# Cargo drone for ships at anchor

## Who needs it
Port agents send spare parts, papers and medicine to anchored ships by launch, which is slow and costs a crew. They want a battery-electric multirotor delivery drone that flies a parcel from the pier, lands on deck and is unloaded by a seaman who has never seen it. Each is built to its customer's order, 40 a year.

## Targets
- Cargo: 6 kg, in a parcel up to 380 × 250 × 120 mm, kept out of the rain.
- Hover with full cargo: 0.33 h on 80% of the charge.
- Mass with battery, without cargo: 19 kg, because the operators' permits end at 25 kg in the air.
- Lands inside a clear circle of 2.6 m.
- Largest piece in the van: 1,050 × 900 × 700 mm.
- Loss of one rotor must not bring it down.
- Laden touchdown at 0.8 m/s, also on a rolling deck.
- The cargo door stays shut in flight if one catch or the power fails.
- Packing, battery change and unloading need no tools. People work on it with the drives dead.

## Surroundings
- Salt air, sun and rain. The body that holds the electronics: IP54.
- Customers own chargers for 44.4 V (12-cell) packs.

## Cost and maker
- Cost to make: €14,000, battery included.
- We build special equipment in small numbers. We have no laminating room, and the budget pays for one mould.

# The design

## What the deck asks for
The permit leaves 19 kg for the aircraft, and 6 kg for the parcel. I can't count on reaching that. Without a laminating room, skins become nylon and loaded members aluminium, and my estimate for the whole aircraft is then 22.0 kg. I therefore size everything for 28 kg in the air, or 275 N.

The load cases are a laden hover, a flight with one rotor dead, a 1.5 g pull-up carried by only three arms (28 × 9.81 × 1.5 / 3 = 137 N per arm), and a touchdown at 0.8 m/s.

## Six rotors in a 2.6 m circle
Four rotors would give the largest discs, but a quadcopter falls when one stops. Eight survive that. In a 2.6 m circle, with 89 mm between tips, eight propellers could be 655 mm across and six could be 807 mm: 2.7 m² of disc against 3.1 m². Eight also need two more drives, over 550 g each in bought parts. Six win.

I take 28-inch (711 mm) propellers on motors 800 mm from the centre. The swept circle is 2 × 800 + 711 = 2,311 mm.

In hover each rotor lifts 275 / 6 = 46 N. The ideal power for that is about 310 W. At an overall efficiency of 0.58 it becomes 540 W, or 3,240 W for six. The battery follows: 3,240 × 0.33 / 0.8 / 44.4 = 30 Ah.

At 2,900 rpm, with 80% of the power reaching the shaft, a rotor needs 1.4 N m. The direct-drive motor is rated at 1.8 N m and peaks at 2.8. If one rotor dies, its opposite is throttled back and four lift 69 N each. Torque rises with thrust to 2.1 N m, which is above the rating and below the peak. That is thrust enough to stay up, but it must land soon. As the spins alternate, the four can't steer yaw apart from roll and pitch.

## Arms that come off by hand
Fixed arms can't go in the van. Arms hinged to fold down would hang 503 mm to the motor and 53 mm more to the pod's edge, but the arm plane is only 385 mm above the ground. So each arm plugs in.

A spigot slides 55 mm into a 40 mm sleeve, and an M48 × 1.5 collar draws it home. The arm's 137 N acts 503 mm from the mouth, so the joint carries 69 N m, a couple of about 1,340 N at the ends of the fit, which are 51.5 mm apart inside the chamfers. The tube is 36 × 0.8 mm in 6061-T6. Where it leaves the ferrule, 467 mm from the motor, the stress is 137 × 467 / 762 = 84 MPa.

A pin in the sleeve enters a keyway in the spigot and keeps the motor upright. It stands above for clockwise rotors and below for the others, so an arm can't be fitted upright in a socket of the wrong hand. Power and throttle contacts meet inside the joint. Spigot and collar are hard anodised so that aluminium doesn't gall on aluminium. One O-ring seals the fit, and another drags on the ferrule to keep the collar from shaking loose.

## A frame inside a thin skin
The skin could carry the arms itself. A printed stub of 51.5 / 46 mm would see only 14 MPa, but in bending it has less than a tenth of the aluminium sleeve's stiffness. So two 2 mm aluminium plates, 82 mm apart, hold six milled ribs for the sleeves and four milled brackets for the legs. The 1.7 mm skin keeps weather out, steadies the sleeves and carries lids and antennas.

Folded sheet can't follow the doubly curved body. Printed PA12 needs no tool at 40 sets a year. The body splits in the middle, so its halves slide over the frame from tail and nose and are bonded on an 8 mm lap.

The single mould goes to the pods, of which we need 240 a year. They are PA6-GF30 with 1.8 mm walls. The mould parts at the sloping floor, and one slide forms the neck.

## Getting the parcel out
The box hangs under the body, its floor about 100 mm above the deck. Floor doors fail at once, since a 120 mm parcel can't leave through 100 mm. A lid fails too: only 44.5 mm separate the roof from the carrier's crown. The door is therefore in the tail end, hinged along its lower edge, and falls open until its tab rests on the deck.

Two hand latches hold it. A sprung hook drops into a striker as a separate catch. The servo only lifts the hook and bears none of the door's load, so a power loss leaves the door locked. The spring needs 20 N mm at full lift, and the servo gives 60 rated. A bevel lets the door shut with the power off.

The box is bent from 0.8 mm 5052 sheet with a 1.2 mm roof, because it hangs by the roof from two rails, six screws in each. The carrier's 1.5 mm flanges slide in the rails' 2 mm grooves. Windows closed with 0.5 mm ASA save weight. Its cut edges, which hands meet, are broken by 0.2 mm.

## Legs that spring
A touchdown at 0.8 m/s brings 0.5 × 28 × 0.8² = 9.0 J. A leg is an 18 × 3 mm tube bent to R 300. The foot load's lever x falls from 269 mm at the bracket to nothing at the foot. With the feet free to slide, the stiffness is EI / ∫x² ds = 2.96 × 10⁸ / 7.1 × 10⁶ = 42 N/mm. On four legs the aircraft sinks about 12 mm and each foot pushes 505 N. At the bracket that is 505 × 269 / 459 = 296 MPa. 6061-T6 would stay bent; 7075-T6 springs back. The wall is set by a rolling deck, where two legs may have to take the whole landing. With 2 mm each would see about 700 N and 519 MPa, which is about the yield of 7075-T6. With 3 mm it is about 760 N and 760 × 269 / 459 = 445 MPa, below yield, for 0.2 kg more in all. That is the full tube at the bracket's face. 15 mm further in, the leg screw's upright 4.5 mm hole leaves about 300 of the 459 mm³, and the bending there isn't worked out yet.

The level landing is 4 × 505 / 28 = 72 m/s², so the parcel presses on the box with about 430 N.

## Power, signals and vibration
Laden hover draws 3,240 / 44.4 = 73 A through two AWG6 leads to a distribution board under the hatch. Each rotor has its own 40 A fuse, and its wires run inside sleeve and arm. The speed controllers sit in the pods, cooled by air drawn through slots in the floor. Those slots also let salt air in, so no plug lies there, and a hole at the floor's low end drains the pod.

The flight controller stands on four silicone balls. With 82 g on 4 × 0.5 N/mm it rings at 25 Hz, below the rotors' 48 Hz.

A main switch on the shoulder works the battery's own solid-state switch, so hands reach battery and box with the drives dead. The lock's servo is then dead too, and a finger lifts the hook by its nose.

## Assembly and service
Frame, ribs, brackets and tray go together first, then the shells, side fairings and sleeves. The avionics go in through the battery's bay, which is also how they come out. Legs, carrier and box follow, then the arms, propellers and battery. The cover has two tongues and six captive thumb screws, the battery strap two more.

## Check against the brief
- **Cargo 6 kg and parcel size:** the parcel fits. The way in is 282 × 139 mm between rivet heads, and the room is 426 mm long. The weight is missed under the permit, which leaves 3 kg (see mass), though lift and structure are sized for 6 kg. Whether the parcel stays dry is to be tested, as the door has no seal along its lower edge.
- **Hover 0.33 h:** 1,066 Wh / 3,240 W = 0.33 h, with nothing to spare and some 20 W of avionics left out. The efficiency of 0.58 is assumed, so motor and propeller must be measured on a stand before the battery is settled. To be tested in flight.
- **Mass 19 kg:** missed, at an estimated 22.0 kg. Held to 25 kg in the air, it carries 3 kg. This is the price of nylon and aluminium. Before release the battery must come down from 8 kg to 5 kg: at 25 kg in the air it needs 30 × (25 / 28)^1.5 = 25.3 Ah, so 26 Ah are enough, in cells of about 280 Wh/kg. That makes 22.0 - 3 = 19.0 kg with no reserve, so the pack's weight, price and peak current have to be worked out, and the whole aircraft weighed. The model still has the 8 kg battery.
- **Landing circle 2.6 m:** the size is met, 2,311 mm. Setting down within the 144 mm left all round is to be tested. Satellite positioning alone is too coarse for that; guidance by the landing camera has still to be worked out.
- **Largest piece in the van:** met, 902 × 782 × 628 mm with the arms off. An arm with its propeller turned in line is 923 mm long, contact pins included.
- **One rotor lost:** enough thrust on paper, with motors above their continuous rating. Control isn't shown: it needs a landing mode that gives up heading, as no order of spins on six level rotors covers the loss of any one. How long the motors bear 2.1 N m must be worked out too. To be tested.
- **Touchdown 0.8 m/s:** by calculation the full tube springs back on a level deck, at 296 MPa, and on a rolling deck where two take it all, at 445 MPa. The screw hole may govern; if it passes yield, the screw must go in from the side. Both to be tested. On a level deck I expect a slight set in the box round its end screws and outer rivets from about 1.1 m/s, and a larger one by the legs' limit of 1.4 m/s.
- **Door:** latches and hook act separately, so one failure leaves two of three catches. Their strength against a parcel sliding aft isn't shown and must be calculated.
- **No tools, dead drives:** met for arms, battery and cargo. Whether a newcomer finds switch, latches and hook is to be tried; the model has no markings yet.
- **IP54:** to be tested, for the body only. Pods are vented, and the box sheds rain and drains.
- **Salt air and sun:** not shown. The box's bare 6061 rails hold stainless screws and must be anodised; the unpainted PA12 outside needs paint or a sun-proof grade.
- **44.4 V chargers:** met, 12 cells.
- **€14,000:** not costed; parts, labour and the mould's share must be priced before release. Printed skins, cut and bent sheet, bought drives and a single mould serve it.
- **40 a year:** apart from that one mould, the special tooling is simple jigs and cutting dies.

design.py (build123d, millimetres) builds the pieces and their assembly, and ends with product, the parts list, where each made piece names the folder of its shop programs. Its other words: bodies: what moves as one, the first standing still; joins: how the copies of a body hold; joints: a tree, each at 0 in the pose drawn; after: joints that move first; holds_by: the pair that keeps a setting, or hand, or load; stops: copies that meet at the end of a range; followers: pushed along until they touch; springs: their two ends; order: each copy with the way it comes from, and how far; show: about six seconds of the product at work; comes_out: pulls right out; carries: the load of its use; yearly: how many are made in a year; spec: the ratings, loads, sizes and flows of such a product; drives: what moves each axis; tools: tool points with their payload; balances: it walks, flies, swims or balances; harnesses: wires and cables with their ends, holds and runs, cut to length. Part 1 of 4:

FILE: design.py
"""Shore-to-ship cargo hexacopter: 1,600 mm between opposite motors, 6 kg of cargo.

The nose (red pods) is at +y; hatch and cargo door are at the tail. Heights are taken from the plane of the arms.
"""
import functools
import math

from build123d import *


# Rotors: azimuth of the arm, spin seen from above (1 is counter-clockwise), direction of the parked blades
MOTOR_R = 800
ROTORS = [(120, -1, 99), (180, 1, 94), (240, -1, 96), (300, 1, 63), (0, -1, 92), (60, 1, 97)]

# Holes
M3_CLEAR, M3_COARSE, M4_CLEAR, M5_CLEAR = 3.4, 3.6, 4.5, 5.5
INSERT_D, INSERT_L = 4, 5  # heat-set insert M3
RIVET_D, RIVET_HOLE = 3, 3.1
BLIND_D, BLIND_HOLE = 3.2, 3.3  # ISO 15975, closed end: no water gets into the arm
CLINCH = {3: (6.3, 4.2, 1.5), 5: (8.7, 6.4, 2)}  # body, shank and height of the self-clinching nuts
CAPTIVE, FERRULE_L = {3: (5.6, 11, 3), 4: (7.9, 14, 8)}, 2.5  # captive panel screws: the ferrule's shank, the knob, the ferrule's height; length of the shank
PIN_D, PIN_L, PIN_PRESS, PIN_SEAT = 4, 5, 3.97, 3.9  # ISO 2338 m6 and its reamed hole in aluminium; the hole of a knurled pin in nylon
DOWEL_D, DOWEL_L, DOWEL_PRESS, DOWEL_SLIP = 3, 6, 2.97, 3.08
FOAM_T = 5  # the seals of door and legs; every foam seal is squeezed by about 30%
EDGE_BREAK = 0.2  # on the cut edges of box, door and carrier, which hands meet
GLUE = 0.2  # on the diameter of bonded seats in metal; up to twice that in printed ones

# Fuselage: y, half width, belly, deck, widest line, fullness above and below it
HULL = [(-335, 60, 16, 26, 21, 3, 3), (-333, 84, 9, 33, 21, 3.5, 3.5), (-326, 99, -5, 43, 21, 4, 3.8), (-310, 110, -24, 59, 21, 4.5, 4),
        (-285, 117, -42, 77, 20, 5, 4.2), (-255, 121, -52, 90, 18, 5.5, 4.2), (-215, 124, -63, 95, 12, 6, 4.5), (-160, 130, -73, 94, 5, 6, 5.6),
        (-100, 132, -73, 88, 3, 6, 6.5), (0, 133, -73, 75, 1, 6, 7), (100, 132, -73, 60, -2, 6, 7), (200, 128, -73, 44, -6, 6, 6.5),
        (260, 116, -69, 32, -11, 5, 5.5), (300, 96, -56, 18, -15, 4, 4), (320, 68, -39, 4, -17, 3, 3),
        (326, 46, -28, -6, -17, 2.7, 2.7), (327.5, 30, -21, -13, -17, 2.5, 2.5)]  # the nose
WALL = 1.7
LAP = 8  # the bonded lap between the halves
STUB_END, STUB_D, STUB_BORE = 290, 51.5, 46
BOSS_X, BOSS_D, BOSS_BORE = 139, 62, 58  # where a side fairing leaves the hull
DOUBLER_X, DOUBLER_D = 128, 108  # the thicker wall round it
MAST_X, MAST_Y, MAST_TOP, MAST_BORE = 98, -245, 130, 8.5
GNSS_D, GNSS_SIDE, GNSS_H = 72, 24, 38
GNSS_STEM, GNSS_STEM_L, GNSS_PEG, GNSS_SCREW_Y, GNSS_SCREW_Z = 12, 9, (0, -24), 11, -6  # a peg aims the compass at the nose, a cross screw holds the stem
MAST_SEAL_CORD, MAST_SEAL_BORE, MAST_SEAL_DEPTH = 2, 15.2, 3  # an O-ring round each stem keeps rain out of the mast
MAST_SEAL_MOUTH, MAST_SEAL_LEAD = 16, 1.1  # the lead-in of its seat
COAX_HOLE, COAX_WAY, COAX_SLOT, COAX_X, COAX_Z, COAX_SLOPE = 5, 1.2, (15, 5, 2), 244, 26.2, 0.35
COAX_PORT = (131.5, 84, -20)  # where a stub antenna's lead enters
SWITCH_AT, SWITCH_D, SWITCH_DEPTH, SWITCH_PANEL, SWITCH_SEAT = (109, -35, 69), 16, 33, 4, (40, 21, 10)  # the main switch, on the right shoulder
CHIN = [(280, -40, 36, 33), (294, -132, 24, 18)]  # the landing camera's pod: y, z, half width and half length at root and tip

# Top cover and hatch: each lies on a gasket in a flat well of the hull
COVER = Plane(Location((0, -1, 62.3), (-7, 0, 0)))
COVER_SIZE = (190, 370, 30)  # width, length, corner radius
COVER_SCREWS, COVER_SEAT = [(side * x, y) for x, y in ((88.5, -45), (88.5, 85), (45, 178.5)) for side in (-1, 1)], 11  # captive, turned by hand
TONGUE, TONGUES = (20, 8, 1), [(-50, -184), (50, -184)]  # they hold the cover's aft edge down
NOTCH_Y, NOTCH_L, NOTCH_DEPTH, EAR, EAR_Z = 165, 40, 8, (22, 24, 5), (5, 8)  # at each front corner a finger gets under an ear of the cover, and the well drains
DOME, DOME_HALF = [(-192, 0), (-180, 1), (-150, 15), (-100, 30), (-50, 28), (0, 23), (100, 13), (165, 1), (190, 0)], 91  # y, rise above the deck
HATCH = Plane(Location((0, -258, 58), (23, 0, 0)))
HATCH_SIZE = (123, 148, 7)
HATCH_SCREWS = [(0, -68), (-36, 68), (36, 68)]
LEDGE, LEDGE_T, SEAM, GASKET, GASKET_SET, LID_FOOT, LID_STOP = 12, 2.5, 0.6, 3, 2, 4.5, 6
GASKET_W = 5
BEACON_W, BEACON_SEAT, LAMP_D, LAMP_H = 32, 16, 25, 7
BEACON_FACE = Plane(Location((0, -50, 24), (27, 0, 0)))  # both on the hatch
BEACON_TOP = Plane(Location((0, 10, 54), (-30, 0, 0)))
LAMP_SEATS = [BEACON_FACE.location * Pos(0, 18, -5), BEACON_TOP.location * Pos(0, 16, -5)]

# Inner frame
FRAME_T, FRAME_LOW, FRAME_HIGH = 2, -57, 25  # the faces between which ribs and brackets stand
FRAME_UNDER, FRAME_TOP = FRAME_LOW - FRAME_T, FRAME_HIGH + FRAME_T
RIB_L, RIB_D, RIB_HEAD, RIB_FOOT, RIB_BLEND = 28, 48, 45, 14, 6.5
RIB_SIDE, RIB_DIAGONAL = 90, 174  # radius of a rib's inner face
RIB_EYE, RIB_EYE_Z = 10, -44.5
RIB_TOP_SCREWS, RIB_FOOT_SCREWS, RIB_PIN = [(14, -18), (14, 18)], [(6, 0), (22, 0)], 6
RIB_DOWELS, DOWEL_DEPTH = [(6, -18), (22, 18)], 4  # they aim the rib in the upper frame
BLIND_TAP, BLIND_DRILL = 7.5, 9
BRACKET_X, BRACKET_W, BRACKET_T, LEG_Y = 67, 43, 22, 115
BRACKET_WINDOW, BRACKET_WINDOW_Z = (33, 43, 5.5), -2.5
BRACKET_TOP_SCREWS, BRACKET_FOOT_SCREW, LEG_SCREW = (10, 33), 6, 28
GROMMETS, GROMMET_HOLE, POWER_GROMMETS, POWER_HOLE = [(98, 72)], 25, [(96, -65)], 30
TIES_ABOVE, TIES_BELOW, TIES_CARRIER = [(103, -174), (97, -134), (75, -138), (84, -2)], [(75, -32), (74, 62)], [(-60, -80), (40, -80)]
TIE_H = 4.5
CARGO_PORT, CARGO_PORT_D, LOCK_PORT, LOCK_PORT_D = (-92, -70), 16, (-87.7, -70), 6  # the lock's lead through frame and carrier, and through the belly
PLUG_D, PORT_Z, PORT_T = 10, -69.5, 1.5  # the belly's flat seats for grommets

# Arm joint: a keyed spigot in a sleeve, drawn home by the collar
MOUTH_R = 297
THREAD_D, THREAD_PITCH, THREAD_L, THREAD_RELIEF = 48, 1.5, 6.5, 3  # M48 x 1.5
THREAD_OVER = 0.1  # spigot and collar are hard anodised against galling: the collar's thread is cut this much over, and the spigot leaves room for the coat
SLEEVE_BORE, SLEEVE_DEPTH, SLEEVE_STOCK_BORE = 40, 70, 39  # H7
SLEEVE_D, SLEEVE_TAIL, LAND_D, SLEEVE_LAND, KEY_AT, KEY_SLOT = 43, 42, 45.6, 42, 35, 4.1
KEY_L, KEY_FLOOR, KEY_MOUTH, KEY_FLARE, SOCKET_KEY_AT = 4, 18, 10, 9, 63  # two pins in line: one clocks the spigot, one the socket insert
SPIGOT_D, SPIGOT_L, FLANGE_D, FLANGE_T, FERRULE_D, FERRULE_END = 39.93, 55, 45.5, 4, 40, 36
SEAL_AT, SEAL_GROOVE, SEAL_W, SEAL_CORD = 25, 37.6, 2, 1.5
COLLAR_D, COLLAR_BACK, COLLAR_GRIP, COLLAR_FRONT, COLLAR_NOSE, COLLAR_BORE = 54, 6, 7, 12, 46, 40.3
COLLAR_RELIEF, DRAG_AT, DRAG_GROOVE = 48.6, 7.5, 42.5
SPIGOT_BORE, INSERT_DEPTH, PLUG_BORE, PLUG_FLOAT = 34, 14, 34.2, 0.2
PLUG_SCREW_AT, PLUG_SEAL_AT, PLUG_GROOVE, POTTING_D, POTTING_T = 5, 11, 31.9, 22, 4
ARM_D, ARM_WALL, ARM_IN, ARM_END = 36, 0.8, 17, 755
ARM_L = ARM_END - MOUTH_R + ARM_IN
RIVET_SEAT = FERRULE_D / 2
ROOT_RIVET_AT, NECK_RIVET_AT, NECK_RIVET_SPREAD = 27, 76, 35  # from the sleeve's mouth; from the motor's axis. Jig-drilled: they set the motor upright and back up both bonds

# Pod, about the motor's axis
POD = [(53.2, -40), (52.5, -5), (51.6, 20), (49.8, 42), (49, 49)]  # radius, height
POD_TOP, POD_MOUTH, POD_WALL, DRAFT = 54, 91.6, 1.8, 1
POD_FLOOR, FLOOR_T, FLOOR_SUNK = Plane(Location((0, 0, -22), (0, -11, 0))), 1, 1.5
NECK, NECK_BLEND = [(92, 19.5), (75, 19.9), (60, 21), (42, 23)], 11  # distance from the motor's axis, radius; as full a flare as a moulded wall bears
DECK_T, DECK_WINDOW, TUBE_STOP = 3, (80, 38, 6), 13
POD_FILLET = POD_WALL / 2  # where wall, ribs and deck meet inside
PLATE_Z, PLATE_T, PLATE_D, PLATE_EYE = 47, 3, 91, 26
POD_SCREWS, POD_BOSS = [(x, y) for x in (-27, 27) for y in (-27, 27)], 4.2  # M3 at 0.45 N m on large washers, which the plastic bears without creep
MOTOR_SCREWS = [(22, 0), (0, 22), (-22, 0), (0, -22)]  # four M4 on a 44 circle
ESC_SIZE, ESC_SCREWS, ESC_EAR, ESC_GAP, ESC_FINS = (56, 34, 12), [(-12, -21), (12, 21)], 5.5, 3, 10
PHASE_X = 34

# Motor 8110, from its mounting face
BELL_D, BELL_FROM, BELL_TOP, PROP_SEAT = 92, 10.5, 28, 36
FAN_PORTS, FAN_PORT, FAN_Z = 12, (14, 3, 1), 23.5  # they draw air up through the windings
STATOR_D, STATOR_Z, STATOR_H, TEETH, MAGNETS, AIR_GAP = 81, 11, 10, 36, 42, 0.5
SHAFT_D, BEARING_D, BEARING_W, BEARING_Z, BEARING_PRESS, HUB_D = 15, 24, 5, (3, 19), 0.01, 32  # 6802
BEARING_SLIP, BEARING_LEAD = 0.03, 0.4  # the upper bearing comes on the shaft and slips into the base with retaining compound; lead-in of seats and shaft
PROP_PILOT, PROP_PCD, PROP_HUB_D, PROP_HUB_H, PROP_PLATE_D = 10, 23, 40, 13, 36
BLADE = [(12, 28, 11, 0), (30, 30, 10, 7), (60, 44, 7.5, 19), (95, 60, 6, 20), (130, 63, 5.5, 16), (180, 59, 4.5, 12), (240, 51, 3.5, 9),
         (300, 41, 2.5, 7), (340, 30, 1.8, 6), (355.5, 20, 1.2, 6)]  # 28 x 9.2 inch: radius, chord, thickness, angle

# Landing gear
LEG_D, LEG_WALL, LEG_TOP, LEG_R, LEG_FOOT = 18, 3, 52, 300, 25  # in 7075-T6 the legs spring back from a laden touchdown at up to 1.4 m/s on all four, or 0.8 m/s on two
LEG_ROOT, LEG_SLOPE, LEG_SPLAY = (80, -40), 10, 7
LEG_ARC = 90 - LEG_SLOPE
LEG_BORE = 18.1  # filled with retaining compound
LEG_SEAL_AT, LEG_SEAL_BORE, LEG_SEAL_D = 40, 15, 24.4  # a foam ring where the leg leaves the hull
SKID_D, SKID_WALL, SKID_L = 12, 2, 894
TEE_D, TEE_L, TEE_NECK, TEE_H, TEE_SEAT = 18, 40, 22.5, 30, 8.5
TEE_FLAT = 8.5  # the seat of the screw that holds the skid; with the skid drawn out, each leg comes out by itself
CLIP_AT, CLIP_RISE = 12, 16  # degrees along a forward leg; height of the stub antenna over its axis

# Rod antennas
CLAMP_X, CLAMP_W, CLAMP_BORE, CLAMP_EAR, CLAMP_LUG, CLAMP_GAP = 277, 8, 52, 34, 5, 2.5
ROD_X, ROD_Z, ROD_L, ROD_D = 284, 63, 178, 10
SMA_D, SMA_PITCH = 6.35, 0.706  # 1/4-36

# Battery and avionics
BATTERY, BATTERY_Y = (126, 316, 95), 4
TRAY_T, TRAY_WALL, TRAY_PLAY, CUSHION_T = 1, 14, 2, 3
BATTERY_Z = FRAME_LOW + TRAY_T + CUSHION_T
BATTERY_SOCKET, HANDLE_GAP = -62, 25
GUIDE_W, GUIDE_T, GUIDE_PLAY, GUIDE_FLARE, GUIDE_RISE, GUIDE_SKIRT, GUIDE_X, GUIDE_Y = 14, 2, 0.5, 6, 10, 30, 42, 88
STRAP_Y, STRAP_W, STRAP_T, STRAP_SCREW, STRAP_END, STRAP_POST, STRAP_PAD = 45, 22, 3, 72, 80, 20, 4
STRAP_Z = FRAME_HIGH + STRAP_POST  # the pad under the strap is squeezed by 1
BOARD, BOARD_Y, STANDOFF_H = (144, 112, 2), -220, 6
BOARD_Z = FRAME_TOP + STANDOFF_H
CLAMP_FEET = [(-17, 52), (17, 52)]
BOARD_SCREWS = [(-44, -52), (44, -52), (-60, 52), (60, 52), *CLAMP_FEET]  # two under the hatch, four under the cover
BATTERY_PADS, BATTERY_PAD_HOLE = [(-8, 24), (8, 24)], 5.5
LEAD_EYE, LEAD_BORE, LEAD_EAR, LEAD_LUG, LEAD_FOOT = Location((0, 37, 27), (-45, 0, 0)), 14.4, 14, 3.5, 3  # the battery lead's clamp, from the top of the board
OUTLETS = {1: (-1, 21, 2), 2: (-1, -5, 3), 3: (-1, -31, 6), 4: (1, -31, 6), 5: (1, -5, 3), 6: (1, 21, 2)}  # rotor: side of the board, y on it, poles of its throttle plug
BOARD_SOCKETS = {  # JST GH: x and y on the board, whether below it, nets by pin
    "J31": (-34, -12, True, ["+5VA", "+5VA", "AMPS", "VOLTS", "GND", "GND"]),
    "J32": (-18, -12, True, ["+5VB", "+5VB", "AMPS", "VOLTS", "GND", "GND"]),
    "J33": (0, -12, True, [*(f"PWM{n}" for n in range(1, 8)), "GND"]),
    "J34": (18, -12, True, ["TX1", "RX1", "TX2", "RX2", "TX3", "RX3", "ARM", "DOOR", "GND"]),
    "J35": (34, -12, True, ["CANH1", "CANL1", "GND", "CANH2", "CANL2"]),
    "J41": (-32, -51, False, ["+5V_GNSS1", "CANH1", "CANL1", "GND"]),
    "J42": (32, -51, False, ["+5V_GNSS2", "CANH2", "CANL2", "GND"]),
    "J43": (-13, -51, False, ["+5V_RANGE", "CANH2", "CANL2", "GND"]),
    "J44": (13, -51, False, ["+12V_LAMP", "GND", None, "+12V_LAMP", "GND"]),
    "J45": (-47, 50, False, ["+12V_RADIO1", "TX1", "RX1", "GND"]),
    "J46": (47, 50, False, ["+12V_RADIO2", "TX2", "RX2", "GND"]),
    "J47": (-32, 50, False, ["PWM7", "+5V_LOCK", "GND", "ARM", "GND", "DOOR", "GND"]),
    "J48": (32, 50, False, ["+12V_CPU", "TX3", "RX3", "GND", None]),
}
FC_SIZE, FC_Y, FC_PLATE = (84, 44, 16), -191, (116, 46, 2)
DAMPER_D, DAMPER_H, DAMPER_WALL, DAMPER_NECK = 14, 12, 0.6, 6  # under 82 g the four ring at 25 Hz upright and 15 Hz sideways; the rotors shake at 48 and 97
DAMPERS = [(x, FC_Y + y) for x in (-50, 50) for y in (-16, 16)]
FC_Z = FRAME_LOW + DAMPER_H + FC_PLATE[2]
LUG_T = 2  # the units go in and out through the battery's bay; the radios' screws lie under the cover, the computer's under the cellular antenna
RADIO, RADIO_AT, RADIO_SCREWS = (22, 60, 36), (78, 46), [(0, -34), (0, 34)]
COMPUTER, COMPUTER_Y, COMPUTER_SCREWS = (50, 90, 26), 216, [(-29, 4), (29, 16)]
CAMERA, CAMERA_AT, CAMERA_SCREWS = (36, 22, 18), (0, *CHIN[1][:2]), [(-12, 0), (12, 0)]  # it sees 31 degrees aft past the box
CELL_SIZE, CELL_AT, CELL_SCREWS = (112, 48, 18), (0, 228, 43), [(-47, 0), (47, 0)]
NOSE_PORT, NOSE_LEDGE = (72, 30, 5), 4  # the cellular antenna is its lid
RANGER, RANGER_AT, RANGER_SCREWS = (28, 20, 14), (-6, -262, -44), [(-10, 0), (10, 0)]
VENT_AT, VENT_D = (0, 170, -73), 12

# Carrier
BOX_W, BOX_H, BOX_TOP, BOX_T = 302, 161, -122, 0.8
BOX_L, ROOF_T = 432, 1.2  # the box hangs by its roof
BOX_FLOOR = BOX_TOP - BOX_H
CARRIER_W, CARRIER_L, CARRIER_T, CARRIER_TOP, CARRIER_EDGE = 226, 230, 1.5, -76, 125
CARRIER_BOLTS = [(x, y) for x in (-100, 100) for y in (-88, 88)]  # on large washers, close to the carrier's walls, which bring the load
SPACER_D, SPACER_WALL, SPACER_L = 10, 2, FRAME_UNDER - CARRIER_TOP
RAIL_X, RAIL_W, RAIL_H, RAIL_L, RAIL_GROOVE, RAIL_DEPTH = 119, 16, 6, 300, 2, 6.5
RAIL_SCREW_X, RAIL_SCREWS, RAIL_STOP = 11.5, (-140, -105, -35, 35, 105, 140), CARRIER_L / 2 + 1.8
NOSE_Y, NOSE_R, NOSE_GAP = -152, 34, 96
NOSE_SCREWS, CHEEK_SCREW = [(-105, -88), (-105, -106)], (72, BOX_TOP + 8)
BUTTON_AT, BUTTON_D, BUTTON_DEPTH = (22, -140, BOX_TOP + 16), 12, 21
SERVO_AT = (-10, -186, BOX_TOP + 10)
SERVO_LEAD = (3, SERVO_AT[1] + 16.7, SERVO_AT[2])
LEAD_SLOTS = (SERVO_LEAD[0], -30)  # in the carrier's nose, for the servo and the door's switch
HORN_Z, HOOK_Z, HOOK_T, CHEEK_Z, CHEEK_T = 13.5, 17.5, 4.5, 26.5, 7  # along the servo's axis
HORN_D, HORN_REACH, HORN_T, HORN_RISE = 7.2, 18, 1.5, 12
SPRING_WIRE, SPRING_R, SPRING_PITCH, SPRING_WRAP, SPRING_LEG, SPRING_Z, SPRING_PRELOAD = 0.6, 4.3, 0.7, 1485, 12, 22.6, 45  # 8 N mm shut, 20 open
SENSOR, SENSOR_AT, SENSOR_POSTS = (13, 6.5, 6), (-53, -188, BOX_TOP + 3.5), [(-4, 0), (4, 0)]  # the door's switch
PLUNGER_AT, PLUNGER_STROKE, PLUNGER_PRESSED = (3, 2.5), 2, 1.2
REST_X, REST_END, REST_RAMP, REST_PLAY = (-59, -36), -208, (6, 2), 0.3  # a ledge of the tray under the striker, by which hook and switch follow the laden box
STOP_GAP = 0.6  # the striker meets the cheek before the switch's plunger bottoms

# Cargo box and door
BOX_LIP, PANEL_T, PANEL_LAP, WINDOW_CHAMFER = 14, 0.5, 5, 14
ROOF_RIVETS, BACK_RIVETS, FLOOR_RIVETS = (-195, -65, 65, 195), (40, 120), (-120, -60, 60, 120)
SIDE_WINDOW, SIDE_WINDOWS = (168, 118), (-84, 102)
ROOF_WINDOW, ROOF_WINDOWS = (200, 150), (-55, 113)
MOUTH_W, MOUTH_L, SILL_H, SILL_T, SILL_FOOT, KNUCKLE_NOTCH = 8, 14, 14, 3, 2, 1.5
HINGE_X, HINGE_L, HINGE_T, HINGE_HOLES, HINGE_OFF, HINGE_LEAF, HINGE_RIVET = (-116, 0, 116), 50, 1.1, (-17, 17), 2.3, 15, 8.8
DOOR_T, DOOR_GAP, DOOR_FOOT = 3, 3.5, 2.6
DOOR_Y = -BOX_L / 2 - DOOR_GAP
HINGE_Y, HINGE_Z = DOOR_Y + HINGE_OFF, BOX_FLOOR - HINGE_T + HINGE_OFF  # the fixed leaves lie under the floor
DOOR_H = BOX_TOP - HINGE_Z
DOOR_WINDOW, DOOR_WINDOW_AT = (128, 130), (73, 83)
DOOR_TAB = [(34, 0), (60, 17), (75, 17), (82, 0)]
STRIKER_X, STRIKER_W, STRIKER_T, STRIKER_SCREWS, STRIKER_DROP, STRIKER_LIFT = -27, 28, 2, (-8.5, 8.5), 8, 5
STRIKER_TIP, STRIKER_CATCH = 7.5, 11.5  # from the servo's axis; the catch is 5 clear of the hook's tooth, so that the seal is slack before they meet
SEAL_LAND = 4  # the door's seal bears on no more than this, so that a finger can work the latches
GRIP_STRIP, GRIP_STRIPS = (22, 380, 1), (-75, 0, 75)
ROOF_PLATE, ROOF_PLATE_AT = (42, 26, 1), (116, -172)
LATCH_X, LATCH_Y, LATCH_Z, LATCH_SWING = 162, -208, -179.5, 90
LOOP_H, LOOP_REACH, LOOP_T, LOOP_W, EAR_T = 52, 28, 6, 8, 6
LATCH_RIVETS, LATCH_ROOT_RIVETS, LATCH_BASE_T, WAVE_H = [(22, -20), (22, 20)], [(0, -20), (0, 20)], 2, 1
KEEPER_X, KEEPER_Z, KEEPER_H, KEEPER_T, KEEPER_SCREWS = 145, -173, 68, 5, (-24, -8, 8, 24)


# ---------------------------------------------------------------- features
ON_FACE = (Align.CENTER, Align.CENTER, Align.MIN)
ALONG_X = Rot(0, 90, 0) * Rot(0, 0, 90)  # lays a turned piece's z along x, with its y up
SEAM_DOWN = Rot(0, 90, 0)
FLIP = Rot(180, 0, 0)


def sin(angle):
    return math.sin(math.radians(angle))


def cos(angle):
    return math.cos(math.radians(angle))


def posts(points, d, start, end, mode=Mode.ADD, on=Plane.XY):
    """Round bosses at points of a plane, between two heights over it."""
    with BuildSketch(on.offset(start)) as circles:
        with Locations(*points):
            Circle(d / 2)
    extrude(circles.sketch, amount=end - start, dir=on.z_dir, mode=mode)


def holes(points, d, start, end, on=Plane.XY):
    posts(points, d, start, end, Mode.SUBTRACT, on)


def pad(size, start, end, mode=Mode.ADD, on=Plane.XY, at=((0, 0),), grow=0):
    """A block with round corners (width, length, radius), grown all round, between two heights over a plane."""
    with BuildSketch(on.offset(start)) as outline:
        with Locations(*at):
            if len(size) > 2:
                RectangleRounded(size[0] + 2 * grow, size[1] + 2 * grow, max(size[2] + grow, 1))
            else:
                Rectangle(size[0] + 2 * grow, size[1] + 2 * grow)
    extrude(outline.sketch, amount=end - start, dir=on.z_dir, mode=mode)


def pocket(size, start, end, **where):
    pad(size, start, end, Mode.SUBTRACT, **where)


def outline(points):
    """A face inside the points; a third number rounds that corner."""
    with BuildSketch() as shape:
        with BuildLine():
            Polyline(*[p[:2] for p in points], close=True)
        make_face()
        for x, y, radius in (p for p in points if len(p) > 2):
            fillet(shape.vertices().sort_by_distance((x, y, 0))[0], radius)
    return shape.sketch


def both_sides(half):
    """The points of a right half, followed by their mirror images."""
    return [*half, *((-p[0], *p[1:]) for p in reversed(half))]


def prism(points, start, end, mode=Mode.ADD, on=Plane.XY):
    extrude(on.offset(start) * outline(points), amount=end - start, dir=on.z_dir, mode=mode)


def turned(points, mode=Mode.ADD, at=Location()):
    """A profile of (radius, z) revolved about z of a place."""
    revolve(at * (Plane.XZ * outline(points)), axis=Axis.Z.located(at), mode=mode)


def ring(bore, d, start, end, mode=Mode.ADD):
    turned([(bore / 2, start), (d / 2, start), (d / 2, end), (bore / 2, end)], mode)


def hexagon(flats, start, end, mode=Mode.ADD):
    with BuildSketch(Plane.XY.offset(start)) as shape:
        RegularPolygon(flats / 2, 6, major_radius=False)
    extrude(shape.sketch, amount=end - start, mode=mode)


def deburred(sheet, t):
    """A sheet piece with the edges of its outline and windows broken on both faces."""
    with BuildPart() as piece:
        add(sheet)
        across = edges().filter_by(GeomType.LINE).filter_by(lambda e: abs(e.length - t) < 1e-4)
        cuts = faces().filter_by(lambda f: len(f.edges() & across) > 1)
        chamfer(cuts.edges() - across, EDGE_BREAK)
    return piece.part


def moved(points, x, y):
    return [(u + x, v + y) for u, v in points]


def mirrored(points):
    return [(side * x, y) for side in (-1, 1) for x, y in points]


def circle_of(d, count, first=0):
    return [(d / 2 * cos(first + 360 * k / count), d / 2 * sin(first + 360 * k / count)) for k in range(count)]


CENTRE = [(0, 0)]
SIDES, CORNERS = (-1, 1), [(-1, -1), (-1, 1), (1, -1), (1, 1)]


# ---------------------------------------------------------------- fuselage
def faired(rows, count):
    """Rows at even steps, on curves that pass through the given ones and never overshoot them."""
    steps = [math.hypot(b[0] - a[0], max(abs(v - u) for u, v in zip(a[1:4], b[1:4]))) for a, b in zip(rows, rows[1:])]
    rates = [[(v - u) / h for u, v in zip(a, b)] for a, b, h in zip(rows, rows[1:], steps)]
    slopes = [rates[0], *([2 * p * q / (p + q) if p * q > 0 else 0 for p, q in zip(a, b)] for a, b in zip(rates, rates[1:])), rates[-1]]
    out = []
    for i in range(count):
        s, k = i * sum(steps) / (count - 1), 0
        while k < len(steps) - 1 and s > steps[k]:
            s, k = s - steps[k], k + 1
        t, h = s / steps[k], steps[k]
        out.append([(1 + 2 * t) * (1 - t) ** 2 * a + t * (1 - t) ** 2 * h * p + t * t * (3 - 2 * t) * b + t * t * (t - 1) * h * q
                    for a, b, p, q in zip(rows[k], rows[k + 1], slopes[k], slopes[k + 1])])
    return out


def hull_row(y):
    rows = faired(HULL, 200)
    a, b = next((a, b) for a, b in zip(rows, rows[1:]) if b[0] >= y)
    return [u + (v - u) * (y - a[0]) / (b[0] - a[0]) for u, v in zip(a, b)]


def hull_section(row, inset=0):
    """A full oval across the fuselage, from the keel round to the keel."""
    y, half, belly, deck, mid, above, below = row
    points = []
    for angle in range(-90, 270, 9):
        high, power = (deck - mid, above) if sin(angle) > 0 else (mid - belly, below)
        reach = (abs(cos(angle)) ** power + abs(sin(angle)) ** power) ** (-1 / power)
        points.append(Vector((half - inset) * reach * cos(angle), y, mid + (high - inset) * reach * sin(angle)))
    return Wire([Edge.make_spline(points, periodic=True, parameters=list(range(len(points) + 1)))])


@functools.cache
def hull(wall=0):
    """The fuselage as one solid; with a wall, the room inside it."""
    rows = []
    for k, row in enumerate(HULL):
        a, b = HULL[max(k - 1, 0)], HULL[min(k + 1, len(HULL) - 1)]
        lean = math.atan2((b[3] - b[2] - a[3] + a[2]) / 2, b[0] - a[0])
        rows.append((row[0] + wall * math.sin(lean), row[1] - wall, row[2] + wall * math.cos(lean), row[3] - wall * math.cos(lean), *row[4:]))
    return Solid.make_loft([hull_section(row) for row in faired(rows, 44)])


def hull_slice(start, end, inset):
    """A short length of the fore body; aft of the seam it keeps the seam's section."""
    return Solid.make_loft([hull_section([y, *hull_row(max(y, 0))[1:]], inset) for y in sorted({start, max(start, 0), end})], ruled=True)


def stubs(azimuths, blend):
    """Two arm sockets that grow out of the hull's corners, and the roots of the side fairings."""
    for azimuth in azimuths:
        turned([(0, 180), (33, 180), (STUB_D / 2, STUB_END), (0, STUB_END)], at=Rot(0, 0, azimuth) * SEAM_DOWN)
        fillet(edges(Select.NEW), blend)
    for azimuth in (0, 180):
        turned([(0, 126), (42, 126), (BOSS_D / 2 + 1, 135, 6), (BOSS_D / 2, BOSS_X), (0, BOSS_X)], at=Rot(0, 0, azimuth) * SEAM_DOWN)


def belly_ports(points, d):
    """Holes for grommets, with a flat seat on both sides."""
    holes(points, d, PORT_Z, PORT_Z + PORT_T)
    holes(points, d + 6, -80, PORT_Z)
    holes(points, d + 6, PORT_Z + PORT_T, FRAME_UNDER)


def openings(azimuths, end):
    """Ways for sleeves and legs, and the seats of the carrier's spacers, in the half at that end."""
    for azimuth in azimuths:
        turned([(0, 185), (30.8, 185), (25.5, 266), (STUB_BORE / 2, 270), (STUB_BORE / 2, STUB_END), (0, STUB_END)], Mode.SUBTRACT, Rot(0, 0, azimuth) * SEAM_DOWN)
    holes(CENTRE, BOSS_BORE, -BOSS_X - 1, BOSS_X + 1, on=Plane.YZ)
    for side in (-1, 1):
        holes(CENTRE, LEG_D + 3, 20, 65, on=Plane(leg_place(side, end) * ALONG_X))
        holes(CENTRE, LEG_SEAL_D, LEG_SEAL_AT, 65, on=Plane(leg_place(side, end) * ALONG_X))
    belly_ports(mirrored([(BRACKET_X + LEG_SCREW, end * LEG_Y)]), PLUG_D)  # for the legs' screws
    bolts = [p for p in CARRIER_BOLTS if p[1] * end > 0]
    posts(bolts, SPACER_D + 6, CARRIER_TOP + 1, FRAME_UNDER - 5)
    holes(bolts, SPACER_D + 2 * GLUE, CARRIER_TOP, FRAME_UNDER)


def well(on, size, screws):
    """The recess of a lid, the opening in its floor, and the holes of its inserts."""
    pocket(size, 0, 60, on=on)
    pocket(size, -LEDGE_T - 1, 1, on=on, grow=-LEDGE)
    holes(screws, INSERT_D, -INSERT_L - 1.5, 0, on=on)


def finger_notches(wall=0):
    """They open the front corners of the cover's well toward the flanks; with a wall, the hull round them."""
    edge = COVER_SIZE[0] / 2
    for start, floor in ((edge - COVER_SIZE[2], -LEDGE_T if wall else 0), (edge, -NOTCH_DEPTH - wall)):
        pocket((60, NOTCH_L), floor, 60, on=COVER, at=mirrored([(start + 30, NOTCH_Y)]), grow=wall)


SWITCH_RECESS = (SWITCH_AT[0] + (SWITCH_SEAT[0] - SWITCH_SEAT[1]) / 2, SWITCH_AT[1])


@functools.cache
def room():
    """The inside of the hull, less the wells and seats that stand in it."""
    with BuildPart() as inside:
        add(hull(WALL))
        for on, size, screws in ((COVER, COVER_SIZE, COVER_SCREWS), (HATCH, HATCH_SIZE, HATCH_SCREWS)):
            pocket(size, -LEDGE_T, 60, on=on, grow=WALL)
            holes(screws, 9, -8, 0, on=on)
        pocket((*RANGER[:2], 3), -70, RANGER_AT[2] + 7, at=[RANGER_AT[:2]], grow=3)
        holes(moved(CELL_SCREWS, *CELL_AT[:2]), 10, CELL_AT[2] - 10, CELL_AT[2])
        pocket(NOSE_PORT, CELL_AT[2] - GASKET_SET - LEDGE_T, 60, at=[CELL_AT[:2]], grow=NOSE_LEDGE + WALL)
        pocket(TONGUE, -LEDGE_T, 60, on=COVER, at=TONGUES, grow=0.5 + WALL)
        pocket(SWITCH_SEAT, SWITCH_AT[2] - SWITCH_PANEL, 100, at=[SWITCH_RECESS], grow=WALL)
        finger_notches(WALL)
        holes(on_brackets([LEG_SCREW]), PLUG_D + 10, -80, PORT_Z + 2 * PORT_T)
        holes([LOCK_PORT], LOCK_PORT_D + 10, -80, PORT_Z + 2 * PORT_T)
        for side in SIDES:
            holes(CENTRE, DOUBLER_D, side * DOUBLER_X, side * BOSS_X, on=Plane.YZ)
        for corner in CORNERS:
            holes(CENTRE, LEG_SEAL_D + 2 * WALL, LEG_SEAL_AT - WALL, 65, on=Plane(leg_place(*corner) * ALONG_X))
    return inside.part


def make_aft_shell():
    with BuildPart() as shell:
        add(hull())
        stubs((240, 300), 6)
        masts = mirrored([(MAST_X, MAST_Y)])
        for x, y in masts:
            for z, half_width, half_length in ((58, 10, 46), (80, 8.5, 32), (100, 6.5, 17), (MAST_TOP - 6, 6.5, 16)):
                with BuildSketch(Plane.XY.offset(z)):
                    with Locations((x, y)):
                        Ellipse(half_width, half_length)
            loft()
            turned([(0, -11), (9, -11), (GNSS_D / 2 - 2, -5, 5), (GNSS_D / 2 - 1, 0), (0, 0)], at=Pos(x, y, MAST_TOP))
        add(room(), mode=Mode.SUBTRACT)
        split(bisect_by=Plane.XZ, keep=Keep.TOP)
        well(COVER, COVER_SIZE, COVER_SCREWS)
        well(HATCH, HATCH_SIZE, HATCH_SCREWS)
        openings((240, 300), -1)
        holes(masts, MAST_BORE, 60, MAST_TOP)
        holes(masts, GNSS_STEM + 0.3, MAST_TOP - GNSS_STEM_L - 0.3, MAST_TOP)
        for x, y in masts:
            turned([(0, -MAST_SEAL_DEPTH), (MAST_SEAL_BORE / 2, -MAST_SEAL_DEPTH), (MAST_SEAL_BORE / 2, -MAST_SEAL_LEAD), (MAST_SEAL_MOUTH / 2, 0), (0, 0)], Mode.SUBTRACT, Pos(x, y, MAST_TOP))
        holes(moved(masts, *GNSS_PEG), PIN_D + 0.3, MAST_TOP - 3.5, MAST_TOP)
        for d, start in ((M3_CLEAR, 0), (6.4, GNSS_SCREW_Y)):
            holes(mirrored([(MAST_X, MAST_TOP + GNSS_SCREW_Z)]), d, -MAST_Y - GNSS_D / 2, -MAST_Y - start, on=Plane.XZ)
        pocket(TONGUE, 0, LID_FOOT + 0.2, on=COVER, at=TONGUES, grow=0.5)
        pocket(SWITCH_SEAT, SWITCH_AT[2], 100, at=[SWITCH_RECESS])
        holes([SWITCH_AT[:2]], SWITCH_D + 0.4, SWITCH_AT[2] - SWITCH_PANEL, SWITCH_AT[2])
        pocket((*RANGER[:2], 3), -70, RANGER_AT[2], at=[RANGER_AT[:2]], grow=0.4)
        holes(moved(RANGER_SCREWS, *RANGER_AT[:2]), INSERT_D, RANGER_AT[2], RANGER_AT[2] + 8)
        holes([RANGER_AT[:2]], 10, RANGER_AT[2], RANGER_AT[2] + 8)
        belly_ports([LOCK_PORT], LOCK_PORT_D)
    return shell.part


def chin(wall=0, floor=0):
    """The camera's pod under the nose; with a wall and a floor, the room inside it."""
    with BuildPart() as pod:
        for y, z, half_width, half_length in CHIN:
            with BuildSketch(Plane.XY.offset(z)):
                with Locations((0, y)):
                    Ellipse(half_width - wall, half_length - wall)
        loft()
        if floor:
            split(bisect_by=Plane.XY.offset(CAMERA_AT[2] + floor), keep=Keep.TOP)
    return pod.part


def make_fore_shell():
    with BuildPart() as shell:
        add(hull())
        stubs((60, 120), 10)
        pad((*CELL_SIZE[:2], 5), 25, CELL_AT[2], at=[CELL_AT[:2]], grow=-2)
        add(chin())
        add(room(), mode=Mode.SUBTRACT)
        add(chin(WALL, INSERT_L + 2), mode=Mode.SUBTRACT)
        split(bisect_by=Plane.XZ, keep=Keep.BOTTOM)
        with BuildPart():  # the lap that slides into the aft shell
            add(hull_slice(0.5, LAP, WALL / 2))
            add(hull_slice(-LAP, LAP - 1, WALL + 0.25))
            add(hull_slice(-LAP - 1, LAP + 1, 2 * WALL + 0.25), mode=Mode.SUBTRACT)
            pocket(COVER_SIZE, -LEDGE_T, 60, on=COVER, grow=WALL + 0.5)
            holes(CENTRE, DOUBLER_D + 1, -BOSS_X, BOSS_X, on=Plane.YZ)
        well(COVER, COVER_SIZE, COVER_SCREWS)
        openings((60, 120), 1)
        holes(moved(CELL_SCREWS, *CELL_AT[:2]), INSERT_D, CELL_AT[2] - 7, CELL_AT[2])
        pocket(NOSE_PORT, 25, CELL_AT[2], at=[CELL_AT[:2]])
        pocket(NOSE_PORT, CELL_AT[2] - GASKET_SET, CELL_AT[2], at=[CELL_AT[:2]], grow=NOSE_LEDGE)
        finger_notches()
        holes([COAX_PORT[1:]], COAX_HOLE, -BOSS_X, BOSS_X, on=Plane.YZ)
        holes(moved(CAMERA_SCREWS, *CAMERA_AT[:2]), INSERT_D, CAMERA_AT[2], CAMERA_AT[2] + INSERT_L + 1)
        holes([CAMERA_AT[:2]], 9, CAMERA_AT[2], CAMERA_AT[2] + 10)
        posts([VENT_AT[:2]], 22, VENT_AT[2] - 1, VENT_AT[2] + 4)
        holes([VENT_AT[:2]], VENT_D + GLUE, -80, FRAME_UNDER)
    return shell.part


def make_side_fairing():
    """Along z from the aircraft's centre line, y up."""
    with BuildPart() as fairing:
        spigot, seat = BOSS_BORE / 2 - GLUE, MOUTH_R - SLEEVE_LAND + 3
        turned([(spigot - 1.5, BOSS_X - 8), (spigot, BOSS_X - 8), (spigot, BOSS_X), (BOSS_D / 2, BOSS_X), (CLAMP_BORE / 2, CLAMP_X - 10),
                (CLAMP_BORE / 2, STUB_END - 1), (CLAMP_BORE / 2 - 0.6, STUB_END), (STUB_BORE / 2, STUB_END), (STUB_BORE / 2, seat),
                (25, seat - 4), (28.6, BOSS_X + 16), (spigot - 1.5, BOSS_X + 2)])
        pocket(COAX_SLOT, -40, 40, on=Plane.ZX, at=[(COAX_X, 0)])
    return fairing.part


def dome(drop=0):
    """The deck with the dome on it, a little wider and longer than the cover."""
    sections, edge = [], 108
    for y, rise in faired(DOME, 20):
        _, half, _, deck, mid, power, _ = hull_row(y)
        crown = [Vector(x, y, mid + (deck - mid) * (1 - abs(x / half) ** power) ** (1 / power) + rise * max(1 - (x / DOME_HALF) ** 2, 0) ** 1.6 - drop)
                 for x in range(-edge, edge + 1, 12)]
        base = Wire.make_polygon([crown[-1], (edge, y, 10), (-edge, y, 10), crown[0]], close=False)
        sections.append(Wire([Edge.make_spline(crown, parameters=list(range(len(crown)))), *base.edges()]))
    return Solid.make_loft(sections)


def lid(skin, inside, on, size, screws):
    """A piece of the skin with a rim that stands on the gasket; at each screw a stop sets the squeeze."""
    with BuildPart() as piece:
        add(skin)
        pad(size, GASKET_SET, 70, Mode.INTERSECT, on=on, grow=-SEAM)
        with BuildPart(mode=Mode.SUBTRACT):
            pad(size, LID_FOOT, 70, on=on, grow=-SEAM - WALL)
            holes(screws, 15, 0, 70, on=on)
            pad(size, 0, LID_FOOT, on=on, grow=-LEDGE)
            add(inside, mode=Mode.INTERSECT)
        posts(screws, LID_STOP, 0, LID_FOOT, on=on)
    return piece.part


def make_top_cover():
    with BuildPart() as cover:
        add(lid(dome(), dome(WALL), COVER, COVER_SIZE, COVER_SCREWS))
        pad(TONGUE, GASKET_SET, LID_FOOT, on=COVER, at=TONGUES)
        pad(EAR, *EAR_Z, on=COVER, at=mirrored([(COVER_SIZE[0] / 2 + 1, NOTCH_Y - 6)]))
        posts(COVER_SCREWS, 10, GASKET_SET, COVER_SEAT, on=COVER)
        holes(COVER_SCREWS, 12.6, COVER_SEAT, 40, on=COVER)
        holes(COVER_SCREWS, CAPTIVE[3][0] + GLUE, COVER_SEAT - FERRULE_L, COVER_SEAT, on=COVER)
        holes(COVER_SCREWS, M3_COARSE, 0, COVER_SEAT, on=COVER)
    return cover.part


def beacon_plan(grow=0):
    half = BEACON_W / 2 + grow
    return both_sides([(half, -50 - grow, half - 0.5), (half, 38 + grow, 6 + grow)])


def make_hatch():
    with BuildPart() as hatch:
        add(lid(hull(), hull(WALL), HATCH, HATCH_SIZE, HATCH_SCREWS))
        holes(HATCH_SCREWS, M3_COARSE, 0, LID_FOOT, on=HATCH)
        holes(HATCH_SCREWS, 7.5, LID_FOOT, 40, on=HATCH)
        with BuildPart():  # the sunk seat of the beacon
            prism(beacon_plan(WALL), BEACON_SEAT - WALL, 50, on=HATCH)
            add(hull(WALL / 2), mode=Mode.INTERSECT)
        prism(beacon_plan(GLUE), BEACON_SEAT, 50, Mode.SUBTRACT, on=HATCH)
        prism(beacon_plan(-4), 0, 50, Mode.SUBTRACT, on=HATCH)
    return hatch.part


def make_beacon_housing():
    with BuildPart() as housing:
        prism(beacon_plan(), BEACON_SEAT, 70)
        for face in (BEACON_FACE, BEACON_TOP):
            split(bisect_by=face, keep=Keep.BOTTOM)
        with BuildPart(mode=Mode.SUBTRACT):
            prism(beacon_plan(-4), 0, 70)
            for face in (BEACON_FACE, BEACON_TOP):
                split(bisect_by=face.offset(-7), keep=Keep.BOTTOM)
        for seat in LAMP_SEATS:
            holes(CENTRE, LAMP_D + 2 * GLUE, 0, LAMP_H, on=Plane(seat))
            holes(CENTRE, 14, -6, 0, on=Plane(seat))
    return housing.part


def make_cover_gasket():
    """A narrow band, whose force the cover bears between its screws."""
    with BuildPart() as foam:
        line = COVER_SCREWS[1][0] - COVER_SIZE[0] / 2
        pad(COVER_SIZE, 0, GASKET, grow=line + GASKET_W / 2)
        pocket(COVER_SIZE, 0, GASKET, grow=line - GASKET_W / 2)
        posts(COVER_SCREWS, LID_STOP + GASKET_W, 0, GASKET)
        holes(COVER_SCREWS, LID_STOP, 0, GASKET)
    return foam.part


def make_hatch_gasket():
    with BuildPart() as foam:
        pad(HATCH_SIZE, 0, GASKET, grow=-SEAM)
        pocket(HATCH_SIZE, 0, GASKET, grow=-LEDGE)
        holes(HATCH_SCREWS, LID_STOP, 0, GASKET)
    return foam.part


def make_nose_gasket():
    with BuildPart() as foam:
        pad(NOSE_PORT, 0, GASKET, grow=NOSE_LEDGE - 0.3)
        pocket(NOSE_PORT, 0, GASKET)
    return foam.part


def make_leg_seal():
    with BuildPart() as foam:
        posts(CENTRE, LEG_SEAL_D, 0, FOAM_T)
        holes(CENTRE, LEG_SEAL_BORE, 0, FOAM_T)
    return foam.part


# ---------------------------------------------------------------- inner frame
def rib_radius(azimuth):
    return RIB_DIAGONAL if azimuth % 180 else RIB_SIDE


def on_ribs(points):
    return [((rib_radius(a) + u) * cos(a) - v * sin(a), (rib_radius(a) + u) * sin(a) + v * cos(a)) for a, _, _ in ROTORS for u, v in points]


def on_brackets(places):
    return mirrored([(BRACKET_X + x, end * LEG_Y) for end in (-1, 1) for x in places])


def frame_flank(waist, corner):
    """The right edge of a frame, from the aft rib to the forward one."""
    return [(corner[0] - 28, -corner[1] - 24, 8), (corner[0], -corner[1], 6), (112, -LEG_Y - 18, 10), (112, -LEG_Y + 14, 10), (waist, -80, 10),
            (waist, 80, 10), (112, LEG_Y - 14, 10), (112, LEG_Y + 18, 10), (*corner, 6), (corner[0] - 28, corner[1] + 24, 8)]


LOWER_SCREWS = on_ribs(RIB_FOOT_SCREWS) + on_brackets([BRACKET_FOOT_SCREW])
UPPER_SCREWS = on_ribs(RIB_TOP_SCREWS) + on_brackets(BRACKET_TOP_SCREWS)
RADIO_FEET = mirrored(moved(RADIO_SCREWS, *RADIO_AT))
UNIT_SCREWS = RADIO_FEET + moved(COMPUTER_SCREWS, 0, COMPUTER_Y)
FRAME_DOWELS = on_ribs(RIB_DOWELS)
STRAP_SCREWS = mirrored([(STRAP_SCREW, STRAP_Y)])
STANDOFFS = moved(BOARD_SCREWS, 0, BOARD_Y)


def make_lower_frame():
    with BuildPart() as frame:
        prism(both_sides([(58, -214, 6), *frame_flank(118, (110, 170)), (44, 212, 10), (36, 242, 8)]), 0, FRAME_T)
        pocket((130, 62, 12), 0, FRAME_T, at=[(0, -50), (0, 50)])
        pocket((84, 32, 10), 0, FRAME_T, at=[(0, -134), (0, 134)])
        pocket((76, 36, 10), 0, FRAME_T, at=[(0, -186)])
        pocket((30, 54, 10), 0, FRAME_T, at=[(0, 205)])
        pocket((18, 52, 8), 0, FRAME_T, at=mirrored([(100, 46)]))
        pocket((28, 32, 8), 0, FRAME_T, at=mirrored([(94, -36)]))
        holes(LOWER_SCREWS + on_brackets([LEG_SCREW]), M4_CLEAR, 0, FRAME_T)
        holes(UNIT_SCREWS, CLINCH[3][1], 0, FRAME_T)
        holes(DAMPERS, DAMPER_NECK, 0, FRAME_T)
        holes(CARRIER_BOLTS, CLINCH[5][1], 0, FRAME_T)
        holes([CARGO_PORT], CARGO_PORT_D, 0, FRAME_T)
    return frame.part


def make_upper_frame():
    with BuildPart() as frame:
        flank = frame_flank(120, (124, 164))
        prism(both_sides([(52, -280, 6), (54, -204, 8), (110, -194, 6), *flank[1:], (70, 200, 8)]), 0, FRAME_T)
        pocket((*BATTERY[:2], 8), 0, FRAME_T, at=[(0, BATTERY_Y)], grow=GUIDE_PLAY + GUIDE_T)
        pocket((80, 66, 10), 0, FRAME_T, at=[(0, -229)])
        holes(mirrored(GROMMETS), GROMMET_HOLE, 0, FRAME_T)
        holes(mirrored(POWER_GROMMETS), POWER_HOLE, 0, FRAME_T)
        holes(UPPER_SCREWS, M4_CLEAR, 0, FRAME_T)
        holes(FRAME_DOWELS, DOWEL_SLIP, 0, FRAME_T)
        holes(RADIO_FEET, 7, 0, FRAME_T)  # for the driver
        holes(STRAP_SCREWS, 7.1, 0, FRAME_T)
        holes(STANDOFFS, 4.2, 0, FRAME_T)
    return frame.part

def make_socket_rib():
    """x along the arm, from the rib's inner face."""
    with BuildPart() as rib:
        with BuildSketch(Plane.YZ) as section:
            Circle(RIB_D / 2)
            Rectangle(RIB_HEAD, FRAME_HIGH, align=(Align.CENTER, Align.MIN))
            Rectangle(RIB_FOOT, -FRAME_LOW, align=(Align.CENTER, Align.MAX))
            fillet([v for v in section.vertices() if 5 < abs(v.Y) < FRAME_HIGH - 1], RIB_BLEND)
        extrude(amount=RIB_L)
        bore = (SLEEVE_TAIL + GLUE) / 2
        turned([(0, 0), (bore, 0), (bore, RIB_L - 0.4), (bore + 0.4, RIB_L), (0, RIB_L)], Mode.SUBTRACT, ALONG_X)
        holes([(0, RIB_EYE_Z)], RIB_EYE, 0, RIB_L, on=Plane.YZ)
        holes(RIB_FOOT_SCREWS, 4, FRAME_LOW, RIB_EYE_Z)
        holes(RIB_TOP_SCREWS, 4, FRAME_HIGH - BLIND_TAP, FRAME_HIGH)
        holes(RIB_TOP_SCREWS, 3.3, FRAME_HIGH - BLIND_DRILL, FRAME_HIGH)
        holes([(RIB_PIN, 0)], PIN_PRESS, 0, FRAME_HIGH)
        holes(RIB_DOWELS, DOWEL_PRESS, FRAME_HIGH - DOWEL_DEPTH - 0.5, FRAME_HIGH)
        holes(RIB_DOWELS, 2.8, FRAME_HIGH - DOWEL_DEPTH - 1.5, FRAME_HIGH)
    return rib.part


LEG_SOCKET = Location((LEG_ROOT[0] - BRACKET_X, 0, LEG_ROOT[1]), (0, LEG_SLOPE, 0))


def make_leg_bracket():
    """x outward, from the bracket's inner face."""
    with BuildPart() as bracket:
        pad((BRACKET_W, BRACKET_T), FRAME_LOW, FRAME_HIGH, at=[(BRACKET_W / 2, 0)])
        pocket(BRACKET_WINDOW, -BRACKET_T, BRACKET_T, on=Plane.XZ, at=[(BRACKET_W / 2, BRACKET_WINDOW_Z)])
        holes(CENTRE, LEG_BORE, 0, BRACKET_W, on=Plane(LEG_SOCKET * ALONG_X))
        holes([(x, 0) for x in BRACKET_TOP_SCREWS], 4, BRACKET_WINDOW_Z, FRAME_HIGH)
        holes([(BRACKET_FOOT_SCREW, 0)], 4, FRAME_LOW, FRAME_LOW + BLIND_TAP)
        holes([(BRACKET_FOOT_SCREW, 0)], 3.3, FRAME_LOW, FRAME_LOW + BLIND_DRILL)
        holes([(LEG_SCREW, 0)], 4, FRAME_LOW, BRACKET_WINDOW_Z)
        holes([(LEG_SCREW, 0)], M4_CLEAR, FRAME_LOW, LEG_ROOT[1])
    return bracket.part


def channel(half, high, t):
    """The section of a bent U, on its outside: inner radius t."""
    return [*both_sides([(half, 0, 2 * t), (half, high), (half - t, high), (half - t, t, t)])]


def hat(half, high, edge, t):
    """The section of a bent hat whose crown's top is at 0."""
    return both_sides([(half, 0, 2 * t), (half, t - high, t), (edge, t - high), (edge, -high), (half - t, -high, 2 * t), (half - t, -t, t)])


def make_battery_tray():
    with BuildPart() as tray:
        width, length = BATTERY[0] / 2 + TRAY_PLAY + TRAY_T, BATTERY[1] / 2 + TRAY_PLAY + TRAY_T
        prism(channel(width, TRAY_WALL, TRAY_T), 14 - length, length - 14, on=Plane.XZ)
        prism(channel(length, TRAY_WALL, TRAY_T), 14 - width, width - 14, on=Plane.YZ)
        pocket((96, 150, 10), 0, TRAY_T, at=[(0, -BATTERY_Y)])
        pocket((84, 48, 10), 0, TRAY_T, at=[(0, -120), (0, 116)])
    return tray.part


def make_battery_cushion():
    with BuildPart() as cushion:
        pad((*BATTERY[:2], 24), 0, CUSHION_T, grow=-2)
        pocket((96, 150, 10), 0, CUSHION_T, at=[(0, -BATTERY_Y)])
    return cushion.part


def make_battery_guide():
    """Slips onto the edge of the upper frame's window, whose top is z = 0; x away from the pack."""
    with BuildPart() as guide:
        back, under = GUIDE_FLARE + 1, -FRAME_T - GLUE
        prism([(0, 0, 6), (GUIDE_FLARE, GUIDE_RISE), (back, GUIDE_RISE), (back, 0), (GUIDE_T, 0), (GUIDE_T, under), (back, under), (back, under - 2),
               (GUIDE_T + 1, under - 8), (1.5, -GUIDE_SKIRT), (0, -GUIDE_SKIRT)], -GUIDE_W / 2, GUIDE_W / 2, on=Plane.XZ)
    return guide.part


def make_battery_strap():
    with BuildPart() as strap:
        pad((2 * STRAP_END, STRAP_W, 6), 0, STRAP_T)
        holes(mirrored([(STRAP_SCREW, 0)]), CAPTIVE[4][0], 0, STRAP_T)
    return strap.part


def make_strap_pad():
    with BuildPart() as foam:
        pad((BATTERY[0] - 16, STRAP_W - 2, 3), 0, STRAP_PAD)
    return foam.part


def make_lead_clamp():
    """A slit eye that grips the battery's lead and aims it at the cover's opening; its feet take the pull into two standoffs of the frame."""
    with BuildPart() as clamp:
        eye, (x, y), (_, along, high) = Plane(LEAD_EYE), CLAMP_FEET[1], LEAD_EYE.position
        pad((2 * x + 8, 8, 2), 0, LEAD_FOOT, at=[(0, y)])
        prism([(y + 4, 0), (y + 4, 5), (along + 9, high - 3.5), (along + 3.5, high - 9), (y - 4, 5), (y - 4, 0)], -6, 6, on=Plane.YZ)
        posts(CENTRE, LEAD_BORE + 5, -4, 4, on=eye)
        pad((10, 2 * LEAD_LUG), -4, 4, on=eye, at=[(LEAD_EAR - 1, 0)])
        bore = LEAD_BORE / 2
        turned([(0, -9), (bore + 1, -9), (bore + 1, -4), (bore, -3), (bore, 3), (bore + 1, 4), (bore + 1, 9), (0, 9)], Mode.SUBTRACT, LEAD_EYE)
        pocket((20, 2), -5, 5, on=eye, at=[(LEAD_EAR, 0)])
        holes([(LEAD_EAR, 0)], M3_CLEAR, -LEAD_LUG, LEAD_LUG, on=Plane(LEAD_EYE * Rot(-90, 0, 0)))
        holes(CLAMP_FEET, M3_CLEAR, 0, LEAD_FOOT)
    return clamp.part


def make_controller_plate():
    with BuildPart() as plate:
        pad((*FC_PLATE[:2], 6), 0, FC_PLATE[2])
        pocket((28, 24, 5), 0, FC_PLATE[2], at=mirrored([(19, 0)]))
        holes(moved(DAMPERS, 0, -FC_Y), DAMPER_NECK, 0, FC_PLATE[2])
    return plate.part


def make_distribution_board():
    with BuildPart() as board:
        pad((*BOARD[:2], 3), 0, BOARD[2])
        holes(BOARD_SCREWS, 3.2, 0, BOARD[2])
        holes(BATTERY_PADS, BATTERY_PAD_HOLE, 0, BOARD[2])
    return board.part


# ---------------------------------------------------------------- arms; turned pieces lie along z, from the sleeve's mouth outward, y up
def sleeve(length):
    with BuildPart() as piece:
        thread, body, tail, bore = THREAD_D / 2, SLEEVE_D / 2, SLEEVE_TAIL / 2, SLEEVE_BORE / 2
        turned([(bore + 0.6, 0), (thread - 1, 0), (thread, -1), (thread, -THREAD_L), (LAND_D / 2, -THREAD_L, 0.4), (LAND_D / 2, -SLEEVE_LAND),
                (body, -SLEEVE_LAND - 2), (body, RIB_L - length), (tail, RIB_L - length - 0.5), (tail, 0.5 - length), (tail - 0.5, -length), (SLEEVE_STOCK_BORE / 2, -length),
                (SLEEVE_STOCK_BORE / 2, -SLEEVE_DEPTH), (bore, -SLEEVE_DEPTH, 0.2), (bore, -1.5)])
        holes([(-KEY_AT, 0), (-SOCKET_KEY_AT, 0)], PIN_PRESS, 0, thread + 1, on=Plane.ZX)
        with BuildSketch(Plane.ZX):  # clocks the sleeve on the rib's pin, key up or key down
            with Locations((-length, 0)):
                SlotCenterToCenter(2 * RIB_PIN + 2, KEY_SLOT)
        extrude(amount=thread, both=True, mode=Mode.SUBTRACT)
    return piece.part


def make_short_sleeve():
    return sleeve(MOUTH_R - RIB_DIAGONAL)


def make_long_sleeve():
    return sleeve(MOUTH_R - RIB_SIDE)


ROOT_RIVET_SEATS = [Location((side * RIVET_SEAT, 0, ROOT_RIVET_AT), (0, 90 * side, 0)) for side in SIDES]
NECK_RIVET_SEATS = [Rot(180 + side * NECK_RIVET_SPREAD, 0, 0) * Pos(-NECK_RIVET_AT, 0, RIVET_SEAT) for side in SIDES]
TUBE_RIVET_SEATS = [Pos(0, 0, ARM_IN) * seat for seat in ROOT_RIVET_SEATS + [ALONG_X.inverse() * Pos(MOTOR_R - MOUTH_R, 0, 0) * seat for seat in NECK_RIVET_SEATS]]


def rivet_holes(seats):
    for seat in seats:
        holes(CENTRE, BLIND_HOLE, -5, 1, on=Plane(seat))
